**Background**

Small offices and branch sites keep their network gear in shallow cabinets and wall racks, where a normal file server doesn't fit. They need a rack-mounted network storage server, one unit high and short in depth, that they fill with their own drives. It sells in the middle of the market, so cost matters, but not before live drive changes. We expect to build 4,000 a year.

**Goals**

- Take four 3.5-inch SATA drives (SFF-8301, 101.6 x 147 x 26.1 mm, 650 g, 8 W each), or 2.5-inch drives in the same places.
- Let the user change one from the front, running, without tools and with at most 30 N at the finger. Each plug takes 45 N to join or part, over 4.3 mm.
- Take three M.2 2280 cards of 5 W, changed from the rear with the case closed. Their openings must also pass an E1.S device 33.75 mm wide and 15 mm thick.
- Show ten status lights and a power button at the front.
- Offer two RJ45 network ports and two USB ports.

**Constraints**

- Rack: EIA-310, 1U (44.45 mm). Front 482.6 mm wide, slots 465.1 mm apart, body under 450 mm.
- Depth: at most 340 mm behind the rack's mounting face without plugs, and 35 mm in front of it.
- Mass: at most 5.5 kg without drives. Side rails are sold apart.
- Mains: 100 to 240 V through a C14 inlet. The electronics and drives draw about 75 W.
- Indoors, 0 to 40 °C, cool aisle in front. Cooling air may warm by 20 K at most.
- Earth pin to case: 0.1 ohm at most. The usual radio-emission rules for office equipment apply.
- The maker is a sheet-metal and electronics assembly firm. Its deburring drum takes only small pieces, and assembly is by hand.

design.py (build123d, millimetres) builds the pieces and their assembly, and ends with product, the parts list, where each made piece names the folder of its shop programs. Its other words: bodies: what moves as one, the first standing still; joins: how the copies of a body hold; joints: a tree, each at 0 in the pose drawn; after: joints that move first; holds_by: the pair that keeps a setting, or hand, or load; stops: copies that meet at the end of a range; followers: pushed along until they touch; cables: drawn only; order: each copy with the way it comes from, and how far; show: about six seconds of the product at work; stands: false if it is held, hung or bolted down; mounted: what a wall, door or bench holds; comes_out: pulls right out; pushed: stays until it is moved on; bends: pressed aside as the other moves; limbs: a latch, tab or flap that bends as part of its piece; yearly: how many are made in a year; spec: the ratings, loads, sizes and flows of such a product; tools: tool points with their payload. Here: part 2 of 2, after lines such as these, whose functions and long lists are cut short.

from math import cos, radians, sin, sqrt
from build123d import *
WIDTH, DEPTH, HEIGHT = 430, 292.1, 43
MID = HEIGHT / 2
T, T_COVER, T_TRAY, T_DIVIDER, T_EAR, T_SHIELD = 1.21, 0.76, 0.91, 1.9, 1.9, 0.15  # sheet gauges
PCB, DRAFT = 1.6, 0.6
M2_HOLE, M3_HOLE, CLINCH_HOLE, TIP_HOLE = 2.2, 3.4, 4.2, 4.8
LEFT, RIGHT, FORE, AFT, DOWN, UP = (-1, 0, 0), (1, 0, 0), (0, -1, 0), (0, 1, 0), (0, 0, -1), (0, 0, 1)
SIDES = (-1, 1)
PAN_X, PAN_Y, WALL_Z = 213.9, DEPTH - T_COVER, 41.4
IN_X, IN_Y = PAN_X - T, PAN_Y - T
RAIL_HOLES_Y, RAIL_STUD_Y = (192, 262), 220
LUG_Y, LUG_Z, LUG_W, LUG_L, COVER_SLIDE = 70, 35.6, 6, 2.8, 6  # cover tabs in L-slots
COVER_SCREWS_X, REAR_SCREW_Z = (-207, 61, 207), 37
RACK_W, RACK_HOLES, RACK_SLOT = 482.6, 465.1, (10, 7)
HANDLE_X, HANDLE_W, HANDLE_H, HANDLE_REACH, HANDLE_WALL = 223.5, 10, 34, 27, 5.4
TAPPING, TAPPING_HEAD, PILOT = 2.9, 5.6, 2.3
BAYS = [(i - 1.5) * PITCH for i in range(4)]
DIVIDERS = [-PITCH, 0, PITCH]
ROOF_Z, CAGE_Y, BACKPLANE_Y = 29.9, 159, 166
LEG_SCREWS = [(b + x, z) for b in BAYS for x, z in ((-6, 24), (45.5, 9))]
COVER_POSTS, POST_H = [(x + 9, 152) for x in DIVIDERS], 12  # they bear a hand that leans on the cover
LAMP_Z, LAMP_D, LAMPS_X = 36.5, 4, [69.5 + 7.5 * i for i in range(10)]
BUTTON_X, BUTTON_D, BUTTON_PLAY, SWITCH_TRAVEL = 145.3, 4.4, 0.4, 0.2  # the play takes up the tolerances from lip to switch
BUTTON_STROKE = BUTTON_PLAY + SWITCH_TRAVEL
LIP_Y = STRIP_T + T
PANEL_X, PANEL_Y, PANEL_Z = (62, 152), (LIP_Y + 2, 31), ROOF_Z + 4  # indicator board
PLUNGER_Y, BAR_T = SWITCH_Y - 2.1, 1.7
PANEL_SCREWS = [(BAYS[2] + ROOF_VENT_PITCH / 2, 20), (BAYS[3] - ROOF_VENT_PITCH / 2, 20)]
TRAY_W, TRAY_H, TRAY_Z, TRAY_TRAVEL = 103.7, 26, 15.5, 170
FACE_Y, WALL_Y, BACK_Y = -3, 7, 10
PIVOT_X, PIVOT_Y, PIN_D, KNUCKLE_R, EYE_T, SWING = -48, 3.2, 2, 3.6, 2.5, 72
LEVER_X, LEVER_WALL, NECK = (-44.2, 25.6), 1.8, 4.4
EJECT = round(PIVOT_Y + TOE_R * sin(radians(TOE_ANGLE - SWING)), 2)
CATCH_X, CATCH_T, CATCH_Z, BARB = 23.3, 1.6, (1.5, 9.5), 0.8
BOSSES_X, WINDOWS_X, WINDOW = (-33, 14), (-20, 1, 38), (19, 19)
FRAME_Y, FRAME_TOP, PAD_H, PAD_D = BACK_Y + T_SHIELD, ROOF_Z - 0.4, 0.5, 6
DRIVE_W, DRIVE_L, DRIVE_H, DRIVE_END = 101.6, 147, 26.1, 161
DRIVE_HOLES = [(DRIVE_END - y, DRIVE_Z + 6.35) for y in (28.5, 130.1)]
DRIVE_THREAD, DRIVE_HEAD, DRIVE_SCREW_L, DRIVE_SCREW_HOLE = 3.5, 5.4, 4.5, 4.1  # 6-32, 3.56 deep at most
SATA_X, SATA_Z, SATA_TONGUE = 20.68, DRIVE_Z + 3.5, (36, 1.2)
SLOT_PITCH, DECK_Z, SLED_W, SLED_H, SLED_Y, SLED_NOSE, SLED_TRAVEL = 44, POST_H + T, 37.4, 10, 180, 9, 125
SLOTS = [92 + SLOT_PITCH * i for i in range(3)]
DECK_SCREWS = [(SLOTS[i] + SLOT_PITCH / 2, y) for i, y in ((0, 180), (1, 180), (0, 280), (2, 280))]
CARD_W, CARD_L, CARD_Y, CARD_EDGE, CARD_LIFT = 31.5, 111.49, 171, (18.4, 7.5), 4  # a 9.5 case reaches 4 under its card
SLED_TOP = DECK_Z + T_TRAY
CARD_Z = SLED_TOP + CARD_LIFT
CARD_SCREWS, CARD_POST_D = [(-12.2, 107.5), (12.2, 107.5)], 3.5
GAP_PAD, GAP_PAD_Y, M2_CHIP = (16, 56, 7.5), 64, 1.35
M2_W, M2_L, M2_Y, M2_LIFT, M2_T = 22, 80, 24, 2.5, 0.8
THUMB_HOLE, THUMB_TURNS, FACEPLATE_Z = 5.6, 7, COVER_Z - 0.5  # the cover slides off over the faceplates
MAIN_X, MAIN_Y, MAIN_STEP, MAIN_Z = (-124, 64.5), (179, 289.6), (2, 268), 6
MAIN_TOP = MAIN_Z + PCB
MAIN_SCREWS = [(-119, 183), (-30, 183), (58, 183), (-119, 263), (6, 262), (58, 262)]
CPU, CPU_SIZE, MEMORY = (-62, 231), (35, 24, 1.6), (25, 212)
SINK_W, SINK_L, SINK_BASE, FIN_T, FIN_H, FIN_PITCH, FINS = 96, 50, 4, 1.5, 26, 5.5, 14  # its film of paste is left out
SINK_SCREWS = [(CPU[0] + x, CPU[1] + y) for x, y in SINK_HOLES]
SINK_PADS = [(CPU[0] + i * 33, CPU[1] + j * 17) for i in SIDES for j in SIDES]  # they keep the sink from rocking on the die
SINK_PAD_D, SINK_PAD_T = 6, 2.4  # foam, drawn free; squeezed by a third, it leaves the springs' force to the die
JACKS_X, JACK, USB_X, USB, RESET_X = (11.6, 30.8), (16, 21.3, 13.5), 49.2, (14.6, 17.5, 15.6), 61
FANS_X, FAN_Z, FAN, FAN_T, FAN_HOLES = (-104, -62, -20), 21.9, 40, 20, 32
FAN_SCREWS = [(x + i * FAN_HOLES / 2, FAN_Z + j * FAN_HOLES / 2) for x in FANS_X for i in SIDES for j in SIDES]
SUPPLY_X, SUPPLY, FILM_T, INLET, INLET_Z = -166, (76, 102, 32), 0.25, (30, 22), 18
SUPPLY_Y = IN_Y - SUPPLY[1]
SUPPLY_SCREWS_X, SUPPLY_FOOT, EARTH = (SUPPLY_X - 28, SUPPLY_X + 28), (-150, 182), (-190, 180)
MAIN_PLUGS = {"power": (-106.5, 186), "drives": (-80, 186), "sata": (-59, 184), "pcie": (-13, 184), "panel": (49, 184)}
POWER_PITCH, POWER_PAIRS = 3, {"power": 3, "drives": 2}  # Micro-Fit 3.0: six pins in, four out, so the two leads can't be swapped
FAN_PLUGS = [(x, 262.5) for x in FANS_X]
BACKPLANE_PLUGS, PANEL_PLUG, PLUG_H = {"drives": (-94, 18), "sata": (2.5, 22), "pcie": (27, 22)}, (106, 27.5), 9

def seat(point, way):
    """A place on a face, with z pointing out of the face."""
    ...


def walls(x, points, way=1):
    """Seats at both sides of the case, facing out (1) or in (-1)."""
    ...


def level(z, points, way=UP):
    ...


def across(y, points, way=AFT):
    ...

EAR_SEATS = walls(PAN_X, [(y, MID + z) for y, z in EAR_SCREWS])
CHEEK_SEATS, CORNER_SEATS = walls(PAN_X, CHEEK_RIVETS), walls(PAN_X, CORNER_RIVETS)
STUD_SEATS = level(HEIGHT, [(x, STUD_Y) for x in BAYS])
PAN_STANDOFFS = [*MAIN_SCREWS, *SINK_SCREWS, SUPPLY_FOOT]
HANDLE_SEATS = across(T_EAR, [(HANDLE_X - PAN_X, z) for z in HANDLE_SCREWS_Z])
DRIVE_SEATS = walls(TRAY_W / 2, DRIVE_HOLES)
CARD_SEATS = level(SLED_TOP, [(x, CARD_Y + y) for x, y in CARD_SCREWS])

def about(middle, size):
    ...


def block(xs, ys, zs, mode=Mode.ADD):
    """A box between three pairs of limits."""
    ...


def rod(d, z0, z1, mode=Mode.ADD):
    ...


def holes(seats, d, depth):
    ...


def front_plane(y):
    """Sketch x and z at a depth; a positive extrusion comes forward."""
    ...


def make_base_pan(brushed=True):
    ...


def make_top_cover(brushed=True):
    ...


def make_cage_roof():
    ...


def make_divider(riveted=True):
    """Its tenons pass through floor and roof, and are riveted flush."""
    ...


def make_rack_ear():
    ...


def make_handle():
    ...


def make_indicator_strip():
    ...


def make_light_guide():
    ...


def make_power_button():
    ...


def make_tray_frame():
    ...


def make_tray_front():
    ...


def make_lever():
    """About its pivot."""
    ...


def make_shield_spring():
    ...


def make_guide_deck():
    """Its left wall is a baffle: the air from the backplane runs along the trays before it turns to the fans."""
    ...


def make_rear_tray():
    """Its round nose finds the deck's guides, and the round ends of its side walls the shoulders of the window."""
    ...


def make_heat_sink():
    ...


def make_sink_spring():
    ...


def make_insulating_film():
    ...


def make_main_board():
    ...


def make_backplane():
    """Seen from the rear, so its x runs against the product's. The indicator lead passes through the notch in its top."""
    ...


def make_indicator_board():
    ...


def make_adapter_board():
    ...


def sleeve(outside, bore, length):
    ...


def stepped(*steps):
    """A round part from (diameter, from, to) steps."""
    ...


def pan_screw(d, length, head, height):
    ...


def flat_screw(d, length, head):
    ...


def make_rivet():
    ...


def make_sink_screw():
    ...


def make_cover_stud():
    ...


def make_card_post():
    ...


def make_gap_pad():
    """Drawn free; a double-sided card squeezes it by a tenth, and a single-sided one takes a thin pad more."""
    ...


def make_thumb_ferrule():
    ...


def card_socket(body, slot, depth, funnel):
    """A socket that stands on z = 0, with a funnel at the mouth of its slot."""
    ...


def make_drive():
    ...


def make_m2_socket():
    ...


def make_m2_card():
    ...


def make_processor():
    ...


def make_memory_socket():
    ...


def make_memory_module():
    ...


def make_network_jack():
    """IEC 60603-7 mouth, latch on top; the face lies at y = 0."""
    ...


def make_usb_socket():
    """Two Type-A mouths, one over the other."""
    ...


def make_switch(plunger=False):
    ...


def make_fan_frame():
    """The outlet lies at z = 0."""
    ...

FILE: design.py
def make_fan_rotor():
    with BuildPart() as rotor:
        rod(18, 3, FAN_T - 1)
        with Locations((0, 0, 11)), PolarLocations(13, 5):
            Box(9.5, 12, 0.9, rotation=(50, 0, 0))
        rod(3.1, 3, 14.05, Mode.SUBTRACT)
    return rotor.part

def make_power_supply():
    """With an IEC 60320 C14 inlet. Air enters its front and leaves its side next to the fans."""
    z0 = T + FILM_T
    with BuildPart() as supply:
        block(about(SUPPLY_X, SUPPLY[0]), (SUPPLY_Y, IN_Y), (z0, z0 + SUPPLY[2]))
        chamfer(supply.edges().filter_by(Axis.X).group_by(Axis.Y)[-1], 1.2)
        for face in seat((SUPPLY_X, SUPPLY_Y, 20), FORE), seat((SUPPLY_X + SUPPLY[0] / 2, IN_Y - 45, 20), RIGHT):
            with Locations(face), GridLocations(6, 6, 4, 4):
                rod(4.5, 0, -2, Mode.SUBTRACT)
        block(about(SUPPLY_X, INLET[0]), (IN_Y, DEPTH), about(INLET_Z, INLET[1]))
        with BuildSketch(front_plane(DEPTH)) as recess:
            with Locations((SUPPLY_X, INLET_Z)):
                Rectangle(24.25, 16.3)
            chamfer(recess.vertices().group_by(Axis.Y)[-1], 4.5)
        extrude(amount=17, mode=Mode.SUBTRACT)
        for x, z, length in (-7, -2, 12), (7, -2, 12), (0, 2, 15):
            block(about(SUPPLY_X + x, 2), (DEPTH - 17, DEPTH - 17 + length), about(INLET_Z + z, 4))
        block(about(SUPPLY_FOOT[0], 12), (SUPPLY_FOOT[1] - 4, SUPPLY_Y), (MAIN_Z, MAIN_Z + 1))
        holes(level(MAIN_Z + 1, [SUPPLY_FOOT]), M3_HOLE, 1)
        holes(across(IN_Y, [(x, INLET_Z) for x in SUPPLY_SCREWS_X]), 3, 6)
    return supply.part


def make_earth_lug():
    with BuildPart() as lug:
        rod(8, 0, 0.8)
        block((0, 14), about(0, 4), (0, 0.8))
        block((8, 14), about(0, 4), (0, 3.5))
        rod(4.3, 0, 0.8, Mode.SUBTRACT)
    return lug.part

def make_nut():
    with BuildPart() as nut:
        with BuildSketch():
            RegularPolygon(3.5, 6, major_radius=False)
            Circle(2, mode=Mode.SUBTRACT)
        extrude(amount=3.2)
    return nut.part


if __name__ == "__main__":
    divider, ear, handle, rivet = make_divider(), make_rack_ear(), make_handle(), make_rivet()
    frame, front, lever, shield = make_tray_frame(), make_tray_front(), make_lever(), make_shield_spring()
    drive, rear_tray, adapter, jack = make_drive(), make_rear_tray(), make_adapter_board(), make_network_jack()
    m2_socket, m2_card, m2_post = make_m2_socket(), make_m2_card(), sleeve(5, 2, M2_LIFT)
    fan_frame, fan_rotor, spring, sink_screw = make_fan_frame(), make_fan_rotor(), make_sink_spring(), make_sink_screw()
    sata = card_socket((40.5, 4.4, 9.6), (SATA_TONGUE[0] + 0.3, SATA_TONGUE[1] + 0.2), 5.4, 0.9)
    e1s = card_socket((23.8, 6, 10), (CARD_EDGE[0] + 0.3, PCB + 0.3), 7.3, 1.1)
    m2, m3, m4 = pan_screw(2, 4, 4, 1.6), pan_screw(3, 5, 5.6, 2.4), pan_screw(4, 4, 8, 3.1)
    front_screw, fan_screw, card_screw = pan_screw(TAPPING, 9.5, 5.5, 2.4), pan_screw(4.2, 9.5, 8, 3.4), pan_screw(2, 3, 5, 0.8)
    handle_screw, drive_screw = flat_screw(TAPPING, 13, TAPPING_HEAD), flat_screw(DRIVE_THREAD, DRIVE_SCREW_L, DRIVE_HEAD)
    standoff, short_standoff = sleeve(CLINCH_HOLE, 3, MAIN_Z), sleeve(CLINCH_HOLE, 3, PANEL_Z - ROOF_Z)
    rail_stud = stepped((6, -T - 1, -T), (CLINCH_HOLE, -T, 0), (5.5, 0, 2.5), (8, 2.5, 4))  # its end is upset inside
    pin = stepped((PIN_D, -TRAY_H / 2, TRAY_H / 2))  # the knurl is left smooth
    post, washer = sleeve(CLINCH_HOLE, 3, POST_H), sleeve(8, 4.3, 0.5)
    cover_stud, card_post, gap_pad, sink_pad = make_cover_stud(), make_card_post(), make_gap_pad(), stepped((SINK_PAD_D, -SINK_PAD_T, 0))
    ferrule, thumb_screw = make_thumb_ferrule(), stepped((3, -3.5, 5), (9, 5, 11))
    ears = [Location((s * PAN_X, 0, MID), (0, 90 - 90 * s, 0)) for s in SIDES]
    bays, slots = [Pos(x, 0, 0) for x in BAYS], [Pos(x, 0, 0) for x in SLOTS]
    cards = [Pos(x, CARD_Y, CARD_Z + PCB) for x in SLOTS]
    rear_face = Plane((0, BACKPLANE_Y, 0), LEFT, AFT).location
    fans = [Plane((x, IN_Y, FAN_Z), RIGHT, FORE).location for x in FANS_X]
    thumbs = across(PAN_Y + T_TRAY, [(x, REAR_SCREW_Z) for x in SLOTS])
    sink_z = MAIN_TOP + CPU_SIZE[2]
    assembly = Compound(children=[
        Location() * make_base_pan(),  # Base pan-1
        Location() * make_top_cover(),  # Top cover-1
        Location() * make_cage_roof(),  # Cage roof-1
        Location() * make_guide_deck(),  # Guide deck-1
        *[Pos(x, 0, 0) * divider for x in DIVIDERS],  # Divider
        *[s * rivet for s in CORNER_SEATS + CHEEK_SEATS],  # Rivet
        *[s * standoff for s in level(0, PAN_STANDOFFS)],  # Standoff
        *[s * short_standoff for s in level(ROOF_Z, PANEL_SCREWS)],  # Short standoff
        *[s * post for s in level(ROOF_Z, COVER_POSTS)],  # Cover post
        *[s * post for s in level(0, DECK_SCREWS)],  # Deck post
        *[s * m3 for s in level(DECK_Z, DECK_SCREWS)],  # Deck screw
        *[s * cover_stud for s in STUD_SEATS],  # Cover stud
        *[s * rail_stud for s in walls(PAN_X, [(RAIL_STUD_Y, MID)])],  # Rail stud
        *[s * m3 for s in across(DEPTH, [(x, REAR_SCREW_Z) for x in COVER_SCREWS_X])],  # Cover screw
        *[e * ear for e in ears],  # Rack ear
        *[s * Pos(0, 0, T_EAR) * m4 for s in EAR_SEATS],  # Ear screw
        *[e * Pos(HANDLE_X - PAN_X, 0, 0) * handle for e in ears],  # Handle
        *[e * s * handle_screw for e in ears for s in HANDLE_SEATS],  # Handle screw
        Location() * make_indicator_strip(),  # Indicator strip-1
        Location() * make_light_guide(),  # Light guide-1
        seat((BUTTON_X, LIP_Y, LAMP_Z), FORE) * make_power_button(),  # Power button-1
        Pos(0, 0, PANEL_Z) * make_indicator_board(),  # Indicator board-1
        Pos(BUTTON_X, 0, PANEL_Z + PCB) * make_switch(),  # Power switch-1
        Pos(BUTTON_X, 0, PANEL_Z + PCB) * make_switch(plunger=True),  # Switch plunger-1
        *[s * m3 for s in level(PANEL_Z + PCB, PANEL_SCREWS)],  # Indicator screw
        *[b * frame for b in bays],  # Tray frame

        *[b * Pos(0, 0, TRAY_Z) * front for b in bays],  # Tray front
        *[b * Pos(0, 0, TRAY_Z) * shield for b in bays],  # Shield spring
        *[b * Pos(PIVOT_X, PIVOT_Y, TRAY_Z) * lever for b in bays],  # Lever
        *[b * Pos(PIVOT_X, PIVOT_Y, TRAY_Z) * pin for b in bays],  # Pivot pin
        *[b * s * front_screw for b in bays for s in across(FRAME_Y + T_TRAY, [(x, TRAY_Z) for x in BOSSES_X])],  # Front screw
        *[b * drive for b in bays],  # Hard drive
        *[b * s * drive_screw for b in bays for s in DRIVE_SEATS],  # Drive screw
        rear_face * make_backplane(),  # Backplane-1
        *[Plane((x + SATA_X, BACKPLANE_Y, SATA_Z), RIGHT, FORE).location * sata for x in BAYS],  # SATA socket
        *[rear_face * Pos(-x, CARD_Z + PCB / 2, PCB) * e1s for x in SLOTS],  # E1S socket
        *[s * m3 for s in across(BACKPLANE_Y + PCB, LEG_SCREWS)],  # Backplane screw
        *[s * rear_tray for s in slots],  # Rear tray
        *[s * at * card_post for s in slots for at in CARD_SEATS],  # Card post
        *[Pos(x, CARD_Y + GAP_PAD_Y, SLED_TOP) * gap_pad for x in SLOTS],  # Gap pad
        *[c * Pos(0, 0, -PCB) * adapter for c in cards],  # Adapter board
        *[c * s * m2 for c in cards for s in level(0, CARD_SCREWS)],  # Adapter screw
        *[c * Pos(0, M2_Y, 0) * m2_socket for c in cards],  # M2 socket
        *[c * Pos(0, M2_Y + M2_L, 0) * m2_post for c in cards],  # M2 post
        *[c * Pos(0, M2_Y, M2_LIFT) * m2_card for c in cards],  # M2 card
        *[c * Pos(0, M2_Y + M2_L, M2_LIFT + M2_T) * card_screw for c in cards],  # M2 screw
        *[s * ferrule for s in thumbs],  # Thumb screw ferrule
        *[s * thumb_screw for s in thumbs],  # Thumb screw
        Pos(0, 0, MAIN_Z) * make_main_board(),  # Main board-1
        *[s * m3 for s in level(MAIN_TOP, MAIN_SCREWS)],  # Board screw
        Pos(*CPU, MAIN_TOP) * make_processor(),  # Processor-1
        Pos(*CPU, sink_z) * make_heat_sink(),  # Heat sink-1
        *[s * sink_pad for s in level(sink_z, SINK_PADS)],  # Sink pad
        *[s * spring for s in level(sink_z + SINK_BASE, SINK_SCREWS)],  # Sink spring
        *[s * sink_screw for s in level(MAIN_TOP, SINK_SCREWS)],  # Sink screw
        Pos(*MEMORY, MAIN_TOP) * make_memory_socket(),  # Memory socket-1
        Pos(*MEMORY, MAIN_TOP) * make_memory_module(),  # Memory module-1
        *[Pos(x, PAN_Y, MAIN_TOP) * jack for x in JACKS_X],  # Network jack
        Pos(USB_X, PAN_Y, MAIN_TOP) * make_usb_socket(),  # USB socket-1
        *[f * fan_frame for f in fans],  # Fan
        *[f * fan_rotor for f in fans],  # Fan rotor
        *[s * fan_screw for s in across(PAN_Y, FAN_SCREWS)],  # Fan screw
        Pos(SUPPLY_X, SUPPLY_Y + SUPPLY[1] / 2 - 1, T) * make_insulating_film(),  # Insulating film-1
        Location() * make_power_supply(),  # Power supply-1
        *[s * m3 for s in across(PAN_Y, [(x, INLET_Z) for x in SUPPLY_SCREWS_X]) + level(MAIN_Z + 1, [SUPPLY_FOOT])],  # Supply screw
        Pos(*EARTH, 0) * stepped((4, 0, 10)),  # Earth stud-1
        *[Pos(*EARTH, z) * washer for z in (T, T + 1.3)],  # Toothed washer
        Pos(*EARTH, T + 0.5) * make_earth_lug(),  # Earth lug-1
        Pos(*EARTH, T + 1.8) * make_nut(),  # Earth nut-1
    ])


def copies(name, last, first=1):
    return [f"{name}-{i}" for i in range(first, last + 1)]


def share(name, each, i):
    """The copies that belong to the i-th tray."""
    return copies(name, each * i, each * (i - 1) + 1)


def made(name, material, finish, **more):
    return {name: {"folder": name.lower().replace(" ", "_"), "material": material, "finish": finish, **more}}


def unit(name, finish, material, grams, **more):
    return {"bought": name, "finish": finish, "material": material, "grams": grams, **more}


def thread(d, pitch, start, end, male=True):
    return {"male": male, "d": d, "pitch": pitch, "from": list(start), "to": list(end)}


def put(names, way, travel=20):
    return {"put": [names] if isinstance(names, str) else names, "from": way, "travel": travel}


def from_both_sides(name, last, first=1):
    half = (first + last) // 2
    return [put(copies(name, half, first), LEFT), put(copies(name, last, half + 1), RIGHT)]


def group(name, *steps):
    return {"group": name, "steps": list(steps)}


def cable(d, colour, *points):
    return {"d": d, "finish": f"{colour} plastic", "through": [["chassis", at, way] for at, way in points]}


def harness():
    """Earth, data, indicator, supply and fan leads; each runs straight for the length of its plug"""
    rear_y, plug_z, fan_y, corner_x = BACKPLANE_Y + PCB + PLUG_H, MAIN_TOP + PLUG_H, IN_Y - FAN_T, SUPPLY_X + SUPPLY[0] / 2

    def link(d, colour, name, top, dx, row):
        (x, y), (back_x, z) = MAIN_PLUGS[name], BACKPLANE_PLUGS[name]
        return cable(d, colour, ([x + dx, y + row, plug_z], UP), ([x + dx, y + row, plug_z + PLUG_H], UP),
                     ([(x + back_x) / 2 + dx, y + 12 + row, top + row], RIGHT if back_x > x else LEFT),
                     ([back_x + dx, rear_y + PLUG_H, z + row], FORE), ([back_x + dx, rear_y, z + row], FORE))

    def data_link(d, name, radius, top):
        """It leaves a right-angle plug on the main board rearward, and loops back at over four diameters."""
        (x, y), (back_x, z), bend_y = MAIN_PLUGS[name], BACKPLANE_PLUGS[name], rear_y + PLUG_H
        return cable(d, "black", ([x, y, plug_z + d / 2], AFT), ([x + radius, bend_y + radius, top], RIGHT),
                     ([back_x - radius, bend_y + radius, top], RIGHT), ([back_x, bend_y, z], FORE), ([back_x, rear_y, z], FORE))

    leads = [cable(2.6, "#7fa82a", ([EARTH[0] + 22, SUPPLY_Y, 6], FORE), ([EARTH[0] + 14, EARTH[1], T + 2.2], LEFT)),
             data_link(3, "sata", 17, 25), data_link(4, "pcie", 19.5, 20)]
    (x, y), (in_x, in_y) = MAIN_PLUGS["panel"], MAIN_PLUGS["power"]
    for pin in range(6):
        start, end = x + pin - 2.5, PANEL_PLUG[0] + pin - 2.5
        leads.append(cable(0.9, "grey", ([start, y, MAIN_TOP + 3], UP), ([start, BACKPLANE_Y, 38], FORE), ([end, 60, 35], FORE),
                           ([end, PANEL_PLUG[1] + 2, PANEL_Z + PCB + 1.5], FORE)))
    columns = {name: [(i - (pairs - 1) / 2) * POWER_PITCH for i in range(pairs)] for name, pairs in POWER_PAIRS.items()}
    for colour, row in ("yellow", -POWER_PITCH / 2), ("black", POWER_PITCH / 2):
        leads += [cable(2, colour, ([corner_x - 6 - row, SUPPLY_Y, 28 + dx], FORE), ([corner_x + 6, in_y - 3 + row, 32 + dx], RIGHT),
                        ([in_x + dx, in_y + row, plug_z + PLUG_H], DOWN), ([in_x + dx, in_y + row, plug_z], DOWN))
                  for dx in columns["power"]]
        leads += [link(2, colour, "drives", 31, dx, row) for dx in columns["drives"]]
    for x, y in FAN_PLUGS:
        leads += [cable(1.1, colour, ([x + 7 + 1.2 * pin, fan_y, FAN_Z + 18.5], FORE), ([x + 2.54 * (pin - 1.5), y, 26], DOWN),
                        ([x + 2.54 * (pin - 1.5), y, MAIN_TOP + 6], DOWN))
                  for pin, colour in enumerate(("black", "red", "yellow", "blue"))]
    return leads


STEEL, BLACK, ZINC = "galvanised steel DX51D", "PC-ABS V0", "zinc steel"
FAN_NAME = "fan 40 x 20 12 V 2.4 W 12 CFM 130 Pa, four-wire"
THUMB_NAME, SWITCH_NAME = "self-clinching captive thumb screw M3", "side-push tactile switch 3.5 x 2.9, 12 V 50 mA, 3.5 N"
FOUR, THREE = range(1, 5), range(1, 4)
BAY_WALLS = [["Cage roof-1", "Base pan-1"], *[[name] for name in copies("Divider", 3)]]  # what each lever bears on
CATCH_ROOT = [CATCH_X - PIVOT_X + CATCH_T / 2, FACE_Y - PIVOT_Y + LEVER_WALL, sum(CATCH_Z) / 2]

product = {
    "name": "1U short-depth four-bay rackmount NAS",
    "yearly": 4000,
    "pieces": {
        **made("Base pan", STEEL, ZINC), **made("Top cover", STEEL, ZINC), **made("Cage roof", STEEL, ZINC),
        **made("Guide deck", STEEL, ZINC), **made("Divider", STEEL, ZINC, set=True), **made("Rack ear", STEEL, ZINC),
        **made("Tray frame", STEEL, ZINC), **made("Rear tray", STEEL, ZINC),
        **made("Shield spring", "stainless spring steel 301", "stainless steel", flexible=True),
        **made("Handle", BLACK, "#333333 plastic"), **made("Tray front", BLACK, "#303030 plastic"),
        **made("Lever", BLACK, "#383838 plastic"), **made("Power button", BLACK, "#222222 plastic"),
        **made("Indicator strip", "PC", "#0a0a0a plastic"), **made("Light guide", "PC", "clear"),
        **made("Heat sink", "aluminium 6063-T6", "aluminium"), **made("Sink spring", "stainless steel 304", "stainless steel"),
        **made("Insulating film", "PC V0", "black plastic"),
        **made("Main board", "FR4", "green plastic"), **made("Backplane", "FR4", "green plastic"),
        **made("Indicator board", "FR4", "green plastic"), **made("Adapter board", "FR4", "green plastic"),
        **{f"{name} screw": {"bought": "ISO7045 M3x5"} for name in ("Cover", "Indicator", "Backplane", "Board", "Supply", "Deck")},
        "Adapter screw": {"bought": "ISO7045 M2x4"}, "Ear screw": {"bought": "ISO7045 M4x4"},
        "Front screw": {"bought": "TAPPING 2.9x9.5"}, "Fan screw": {"bought": "TAPPING 4.2x9.5"},
        "Standoff": {"bought": "STANDOFF M3x6"}, "Short standoff": {"bought": "STANDOFF M3x4"},
        "Cover post": {"bought": "STANDOFF M3x12"}, "Deck post": {"bought": "STANDOFF M3x12"},
        "Cover stud": unit("flush self-clinching keyhole stud, head 6.8, neck 2.5", ZINC, "steel", 0.6),
        "Card post": unit("self-clinching miniature standoff M2 x 4, for thin sheet", ZINC, "steel", 0.3,
                          threads=[thread(2, 0.4, (0, 0, CARD_LIFT), (0, 0, -T_TRAY), False)]),
        "Gap pad": unit("soft thermal pad 16 x 56 x 7.5, 5 W/mK, self-adhesive", "grey rubber", "silicone", 18),
        "Sink pad": unit("self-adhesive silicone foam pad 6 x 2.4, 30 kPa at 25%", "grey rubber", "foam", 0.02),
        "Earth stud": {"bought": "STUD M4x10"}, "Earth nut": {"bought": "ISO4032 M4"},
        "Toothed washer": unit("toothed lock washer DIN 6798 A4.3", ZINC, "steel", 0.2),
        "Earth lug": unit("crimp ring terminal M4, 1.5 mm2", "tin", "copper", 0.8),
        "Rivet": unit("countersunk solid rivet 3 x 4, set flush at both ends", ZINC, "steel", 0.2, set=True),
        "Rail stud": unit("shouldered keyhole stud 8 x 4, to rivet", ZINC, "steel", 1, set=True),
        "Pivot pin": unit("knurled pin 2 x 26", "stainless steel", "stainless steel", 0.6),
        "Handle screw": unit("countersunk tapping screw ISO 7050 ST2.9 x 13", ZINC, "steel", 0.6,
                             threads=[thread(TAPPING, -1.1, (0, 0, -1.4), (0, 0, -13))]),
        "Drive screw": unit("flat-head drive screw 6-32 x 4.5", ZINC, "steel", 0.4,
                            threads=[thread(DRIVE_THREAD, 0.794, (0, 0, -1), (0, 0, -DRIVE_SCREW_L))]),
        "Sink screw": unit("shoulder screw M3, shoulder 4 x 14", ZINC, "steel", 2,
                           threads=[thread(3, 0.5, (0, 0, 0), (0, 0, -5))]),
        "Thumb screw ferrule": unit(THUMB_NAME, ZINC, "steel", 1.5),
        "Thumb screw": unit(THUMB_NAME, "black plastic", "steel", 2.5, threads=[thread(3, 0.5, (0, 0, 0), (0, 0, -3.5))]),
        "Hard drive": unit("3.5-inch SATA hard drive 8 W", "aluminium", "aluminium", 650, threads=[
            thread(DRIVE_THREAD, 0.794, (s * DRIVE_W / 2, y, z), (s * (DRIVE_W / 2 - 5), y, z), False)
            for s in SIDES for y, z in DRIVE_HOLES]),
        "M2 card": unit("M.2 2280 solid-state drive 5 W", "black plastic", "FR4", 8, prop=True),
        "M2 screw": unit("wafer-head M.2 screw M2 x 3, head 5", ZINC, "steel", 0.2, threads=[thread(2, 0.4, (0, 0, 0), (0, 0, -3))]),
        "M2 socket": unit("M.2 key M socket connector, 4.2 high", "black plastic", "LCP", 1),
        "M2 post": unit("solder standoff M2 x 2.5", "tin", "brass", 0.3,
                        threads=[thread(2, 0.4, (0, 0, M2_LIFT), (0, 0, 0), False)]),
        "SATA socket": unit("SATA 22-pin backplane connector, vertical", "black plastic", "LCP", 3),
        "E1S socket": unit("SFF-TA-1002 1C card-edge connector, vertical", "black plastic", "LCP", 2),
        "Processor": unit("four-core x86 processor chip 12 W, BGA 35 x 24", "dark green plastic", "silicon", 4),
        "Memory socket": unit("DDR5 SODIMM socket with spring clips", "black plastic", "LCP", 5),
        "Memory module": unit("DDR5 SODIMM 8 GB", "green plastic", "FR4", 9),
        "Network jack": unit("shielded RJ45 jack with magnetics for four pairs and EMI fingers, 2.5 Gb/s", "nickel", "brass", 6),
        "USB socket": unit("stacked USB 3 Type-A socket with EMI fingers", "nickel", "brass", 6),
        "Power switch": unit(SWITCH_NAME, "black plastic", "LCP", 0.1),
        "Switch plunger": unit(SWITCH_NAME, "black plastic", "LCP", 0.01),
        "Fan": unit(FAN_NAME, "black plastic", "PBT", 18), "Fan rotor": unit(FAN_NAME, "black plastic", "PBT", 12),

        "Power supply": unit("ventilated power supply 100-240 V to 12 V 150 W, with fuse and C14 inlet", ZINC, "steel", 380,
                             threads=[thread(3, 0.5, (x, IN_Y, INLET_Z), (x, IN_Y - 6, INLET_Z), False) for x in SUPPLY_SCREWS_X]),
    },
    "bodies": {
        "chassis": ["Base pan-1"],
        "button": ["Power button-1"], "plunger": ["Switch plunger-1"],
        **{f"tray {i}": [f"{name}-{i}" for name in ("Tray frame", "Tray front", "Shield spring", "Pivot pin", "Hard drive")]
           + share("Front screw", 2, i) + share("Drive screw", 4, i) for i in FOUR},
        **{f"lever {i}": [f"Lever-{i}"] for i in FOUR},
        **{f"rear tray {i}": [f"{name}-{i}" for name in ("Rear tray", "Adapter board", "M2 socket", "M2 post", "M2 card",
                                                         "M2 screw", "Thumb screw ferrule", "Gap pad")]
           + share("Adapter screw", 2, i) + share("Card post", 2, i) for i in THREE},
        **{f"thumb screw {i}": [f"Thumb screw-{i}"] for i in THREE},
        **{f"rotor {i}": [f"Fan rotor-{i}"] for i in THREE},
    },
    "joins": [
        # Standoffs, posts, studs and ferrules are self-clinching: the sheet flows into a groove that is left out
        *[[name, "Base pan-1", "press"] for name in (*copies("Standoff", 11), *copies("Deck post", 4), "Earth stud-1")],
        *[[name, "Top cover-1", "press"] for name in copies("Cover stud", 4)],
        *[[name, f"Rear tray-{i}", "press"] for i in THREE for name in share("Card post", 2, i)],
        *[[name, "Cage roof-1", "press"] for name in copies("Short standoff", 2) + copies("Cover post", 3)],
        *[[name, sheet, "stake"] for name in copies("Divider", 3) for sheet in ("Base pan-1", "Cage roof-1")],
        *[[name, "Base pan-1", "stake"] for name in copies("Rivet", 10) + copies("Rail stud", 2)],
        *[[name, "Cage roof-1", "stake"] for name in copies("Rivet", 10, 5)],
        ["Indicator strip-1", "Cage roof-1", "glue"], ["Insulating film-1", "Base pan-1", "glue"],  # acrylic transfer tape
        *[[name, "Heat sink-1", "glue"] for name in copies("Sink pad", 4)], *[[f"Gap pad-{i}", f"Rear tray-{i}", "glue"] for i in THREE],
        ["Power switch-1", "Indicator board-1", "solder"], ["Memory module-1", "Memory socket-1", "snap"],
        *[[name, "Main board-1", "solder"] for name in ("Processor-1", "Memory socket-1", "USB socket-1", *copies("Network jack", 2))],
        *[[name, "Backplane-1", "solder"] for name in copies("SATA socket", 4) + copies("E1S socket", 3)],
        *[[f"Pivot pin-{i}", f"Tray front-{i}", "press"] for i in FOUR],
        *[[f"{name}-{i}", f"Adapter board-{i}", "solder"] for i in THREE for name in ("M2 socket", "M2 post")],
        *[[f"Thumb screw ferrule-{i}", f"Rear tray-{i}", "press"] for i in THREE],
    ],
    "joints": [
        {"name": "power", "type": "slide", "on": "chassis", "moves": "button", "at": [BUTTON_X, 0, LAMP_Z], "axis": AFT,
         "range": [0, BUTTON_STROKE]},
        {"name": "switch", "type": "slide", "on": "chassis", "moves": "plunger", "at": [BUTTON_X, PLUNGER_Y, PANEL_Z + PCB + 0.7],
         "axis": AFT, "range": [0, SWITCH_TRAVEL]},
        *[{"name": f"pull {i}", "type": "slide", "on": "chassis", "moves": f"tray {i}", "at": [x, 0, TRAY_Z], "axis": FORE,
           "range": [0, TRAY_TRAVEL], "comes_out": True, "after": {f"swing {i}": SWING}} for i, x in enumerate(BAYS, 1)],
        *[{"name": f"swing {i}", "type": "hinge", "on": f"tray {i}", "moves": f"lever {i}", "at": [x + PIVOT_X, PIVOT_Y, TRAY_Z],
           "axis": DOWN, "range": [0, SWING], "holds_by": [f"catch {i}", f"Tray front-{i}"]} for i, x in enumerate(BAYS, 1)],
        *[{"name": f"draw {i}", "type": "slide", "on": "chassis", "moves": f"rear tray {i}", "at": [x, PAN_Y, DECK_Z], "axis": AFT,
           "range": [0, SLED_TRAVEL], "comes_out": True, "after": {f"undo {i}": 360 * THUMB_TURNS}} for i, x in enumerate(SLOTS, 1)],
        # A thumb screw comes off the pan's thread, but stays captive in its ferrule and leaves with its tray
        *[{"name": f"undo {i}", "type": "screw", "on": "chassis", "moves": f"thumb screw {i}", "at": [x, PAN_Y, REAR_SCREW_Z],
           "axis": AFT, "pitch": 0.5, "range": [0, 360 * THUMB_TURNS], "comes_out": True} for i, x in enumerate(SLOTS, 1)],
        *[{"name": f"fan {i}", "type": "hinge", "on": "chassis", "moves": f"rotor {i}", "at": [x, IN_Y, FAN_Z], "axis": AFT}
          for i, x in enumerate(FANS_X, 1)],
    ],
    "limbs": [{"name": f"catch {i}", "of": f"Lever-{i}", "axis": DOWN, "range": [0, 4.5],
               "at": [x + PIVOT_X + CATCH_ROOT[0], PIVOT_Y + CATCH_ROOT[1], TRAY_Z + CATCH_ROOT[2]],
               "box": [[CATCH_ROOT[0] - 2, CATCH_ROOT[1] + 0.1, CATCH_Z[0] - 0.5], [CATCH_ROOT[0] + 1.5, BACK_Y + 1, CATCH_Z[1] + 0.5]]}
              for i, x in enumerate(BAYS, 1)],
    "followers": [
        {"joint": "switch", "between": ["Switch plunger-1", "Power button-1"], "toward": -1},
        *[{"joint": f"catch {i}", "between": [f"catch {i}", f"Tray front-{i}"], "toward": -1} for i in FOUR],
        *[{"joint": f"pull {i}", "between": [f"Lever-{i}", *wall], "pushed": True} for i, wall in enumerate(BAY_WALLS, 1)],
    ],
    "stops": [
        {"joint": "power", "at": 0, "between": ["Power button-1", "Cage roof-1"]},
        {"joint": "power", "at": BUTTON_STROKE, "between": ["Power button-1", "Switch plunger-1"]},
        {"joint": "switch", "at": SWITCH_TRAVEL, "between": ["Switch plunger-1", "Power switch-1"]},
        *[{"joint": f"pull {i}", "at": 0, "between": [f"Tray frame-{i}", "Cage roof-1"]} for i in FOUR],
        *[{"joint": f"swing {i}", "at": at, "between": [f"Lever-{i}", f"Tray front-{i}"]} for i in FOUR for at in (0, SWING)],
        *[{"joint": f"draw {i}", "at": 0, "between": [f"Rear tray-{i}", "Base pan-1"]} for i in THREE],
    ],
    "bends": [[f"Shield spring-{i}", "Cage roof-1"] for i in FOUR],
    "cables": harness(),  # their keyed plugs are left out
    "order": [
        {"put": ["Base pan-1"]},
        put([*copies("Standoff", 11), *copies("Deck post", 4), "Earth stud-1"], DOWN),

        *from_both_sides("Rail stud", 2), *from_both_sides("Rivet", 4),
        put(copies("Divider", 3), UP, 45),  # their tenons are riveted once the roof is on
        group("cage", {"put": ["Cage roof-1"]}, put(copies("Short standoff", 2) + copies("Cover post", 3), DOWN, 45)),
        put("@cage", UP, 45), *from_both_sides("Rivet", 10, 5),  # the chassis is riveted bare; all that follows is screwed in
        group("backplane", {"put": ["Backplane-1"]}, put(copies("SATA socket", 4), FORE), put(copies("E1S socket", 3), AFT)),
        {"put": ["@backplane"], "path": [[0, 7, 0], [0, 0, 45]]}, put(copies("Backplane screw", 8), AFT),
        put("Guide deck-1", UP, 45), put(copies("Deck screw", 4), UP, 45),
        {"put": ["Light guide-1", "Power button-1"], "path": [[0, 9, 0], [0, 0, 20]]},
        group("indicator", {"put": ["Indicator board-1"]}, put(["Power switch-1", "Switch plunger-1"], UP)),
        {"put": ["@indicator"], "path": [[0, 10, 0], [0, 0, 20]]}, put(copies("Indicator screw", 2), UP), put("Indicator strip-1", FORE),
        put("Insulating film-1", UP, 45), {"put": ["Power supply-1"], "path": [[0, -3, 0], [0, 0, 45]]},
        put(copies("Supply screw", 2), AFT), put("Supply screw-3", UP, 45),
        put("Toothed washer-1", UP, 45), put("Earth lug-1", UP, 45), put("Toothed washer-2", UP, 45), put("Earth nut-1", UP, 45),
        group("main", {"put": ["Main board-1"]},
              put(["Processor-1", "Memory socket-1", "USB socket-1", *copies("Network jack", 2)], UP),
              {"put": ["Memory module-1"], "path": [[0, 4, 0], [0, 0, 20]]}),  # it goes in tilted and is pressed down
        {"put": ["@main"], "path": [[0, -1.8, 0], [0, 0, 45]]}, put(copies("Board screw", 6), UP, 45),
        group("sink", {"put": ["Heat sink-1"]}, put(copies("Sink pad", 4), DOWN)),
        put("@sink", UP, 45), put(copies("Sink spring", 4), UP, 45), put(copies("Sink screw", 4), UP, 45),
        *[put([f"Fan-{i}", f"Fan rotor-{i}"], UP, 45) for i in THREE], put(copies("Fan screw", 12), AFT),
        group("cover", {"put": ["Top cover-1"]}, put(copies("Cover stud", 4), UP)),
        {"put": ["@cover"], "path": [[0, COVER_SLIDE, 0], [0, 0, 20]]}, put(copies("Cover screw", 3), AFT),
        *[step for i, way in enumerate((LEFT, RIGHT), 1) for step in (
            group(f"ear {i}", {"put": [f"Rack ear-{i}"]}, put(f"Handle-{i}", FORE), put(share("Handle screw", 2, i), AFT, 50)),
            put(f"@ear {i}", way), put(share("Ear screw", 4, i), way, 40))],
        *[step for i in THREE for step in (
            group(f"adapter {i}", {"put": [f"Adapter board-{i}"]}, put([f"M2 socket-{i}", f"M2 post-{i}"], UP)),
            group(f"rear {i}", {"put": [f"Rear tray-{i}"]}, put([f"Thumb screw ferrule-{i}", f"Thumb screw-{i}"], AFT),
                  put(share("Card post", 2, i), DOWN), put(f"@adapter {i}", FORE, CARD_L),
                  put(share("Adapter screw", 2, i), UP, 30), put(f"Gap pad-{i}", UP, 30),
                  {"put": [f"M2 card-{i}"], "path": [[0, 4, 0], [0, 0, 30]]},  # it goes in tilted and is pressed down
                  put(f"M2 screw-{i}", UP, 30)),
            put(f"@rear {i}", AFT, SLED_TRAVEL))],
        *[step for i in FOUR for step in (
            group(f"front {i}", {"put": [f"Tray front-{i}"]}, put(f"Lever-{i}", FORE), put(f"Pivot pin-{i}", UP, 30),
                  put(f"Shield spring-{i}", AFT), put(f"Tray frame-{i}", AFT), put(share("Front screw", 2, i), AFT),
                  put(f"Hard drive-{i}", UP, 30), *from_both_sides("Drive screw", 4 * i, 4 * i - 3)),
            put(f"@front {i}", FORE, TRAY_TRAVEL))],  # a tray goes in with its lever open, which is shut last
    ],
    "show": [
        {"move": {"power": BUTTON_STROKE}, "seconds": 0.3}, {"move": {"power": 0}, "light": True, "seconds": 0.3},
        {"move": {f"fan {i}": 360 for i in THREE}, "seconds": 0.6, "steady": True},
        {"move": {"swing 2": SWING}, "seconds": 1}, {"move": {"pull 2": 90}, "seconds": 1.3},
        {"move": {"pull 2": EJECT}, "seconds": 1.2},
        {"move": {"pull 2": 3, "swing 2": 42}, "seconds": 0.4},  # the toe starts the lever turning, and the hook takes over
        {"move": {"swing 2": 0}, "seconds": 0.8},
    ],
    "stands": False, "mounted": copies("Rack ear", 2),  # bolted into a rack; rails are sold apart
    "spec": {
        "size": [RACK_W, None, HEIGHT], "grams": 4900 + 4 * 650, "volts": 230, "watts": 150,  # mass with four drives
        "mates": [["Rack ear-1", "rack 19 1U"], ["Tray frame-1", "drive 3.5 bay"], ["Network jack-1", "RJ45 jack"],
                  ["Power supply-1", "C14"], ["Base pan-1", "fan 40 seat"]],
        "swap": {"pull": FORE, "grip": "Lever-1", "release": "swing 1", "tools": False},
        "air": {"in": FORE, "watts": 83, "rise": 15},  # 75 W of load, and the supply's loss
        "work": [{"drive": "swing 1", "by": "finger", "out": "pull 1", "travel": EJECT, "newtons": 45}],
    },
}
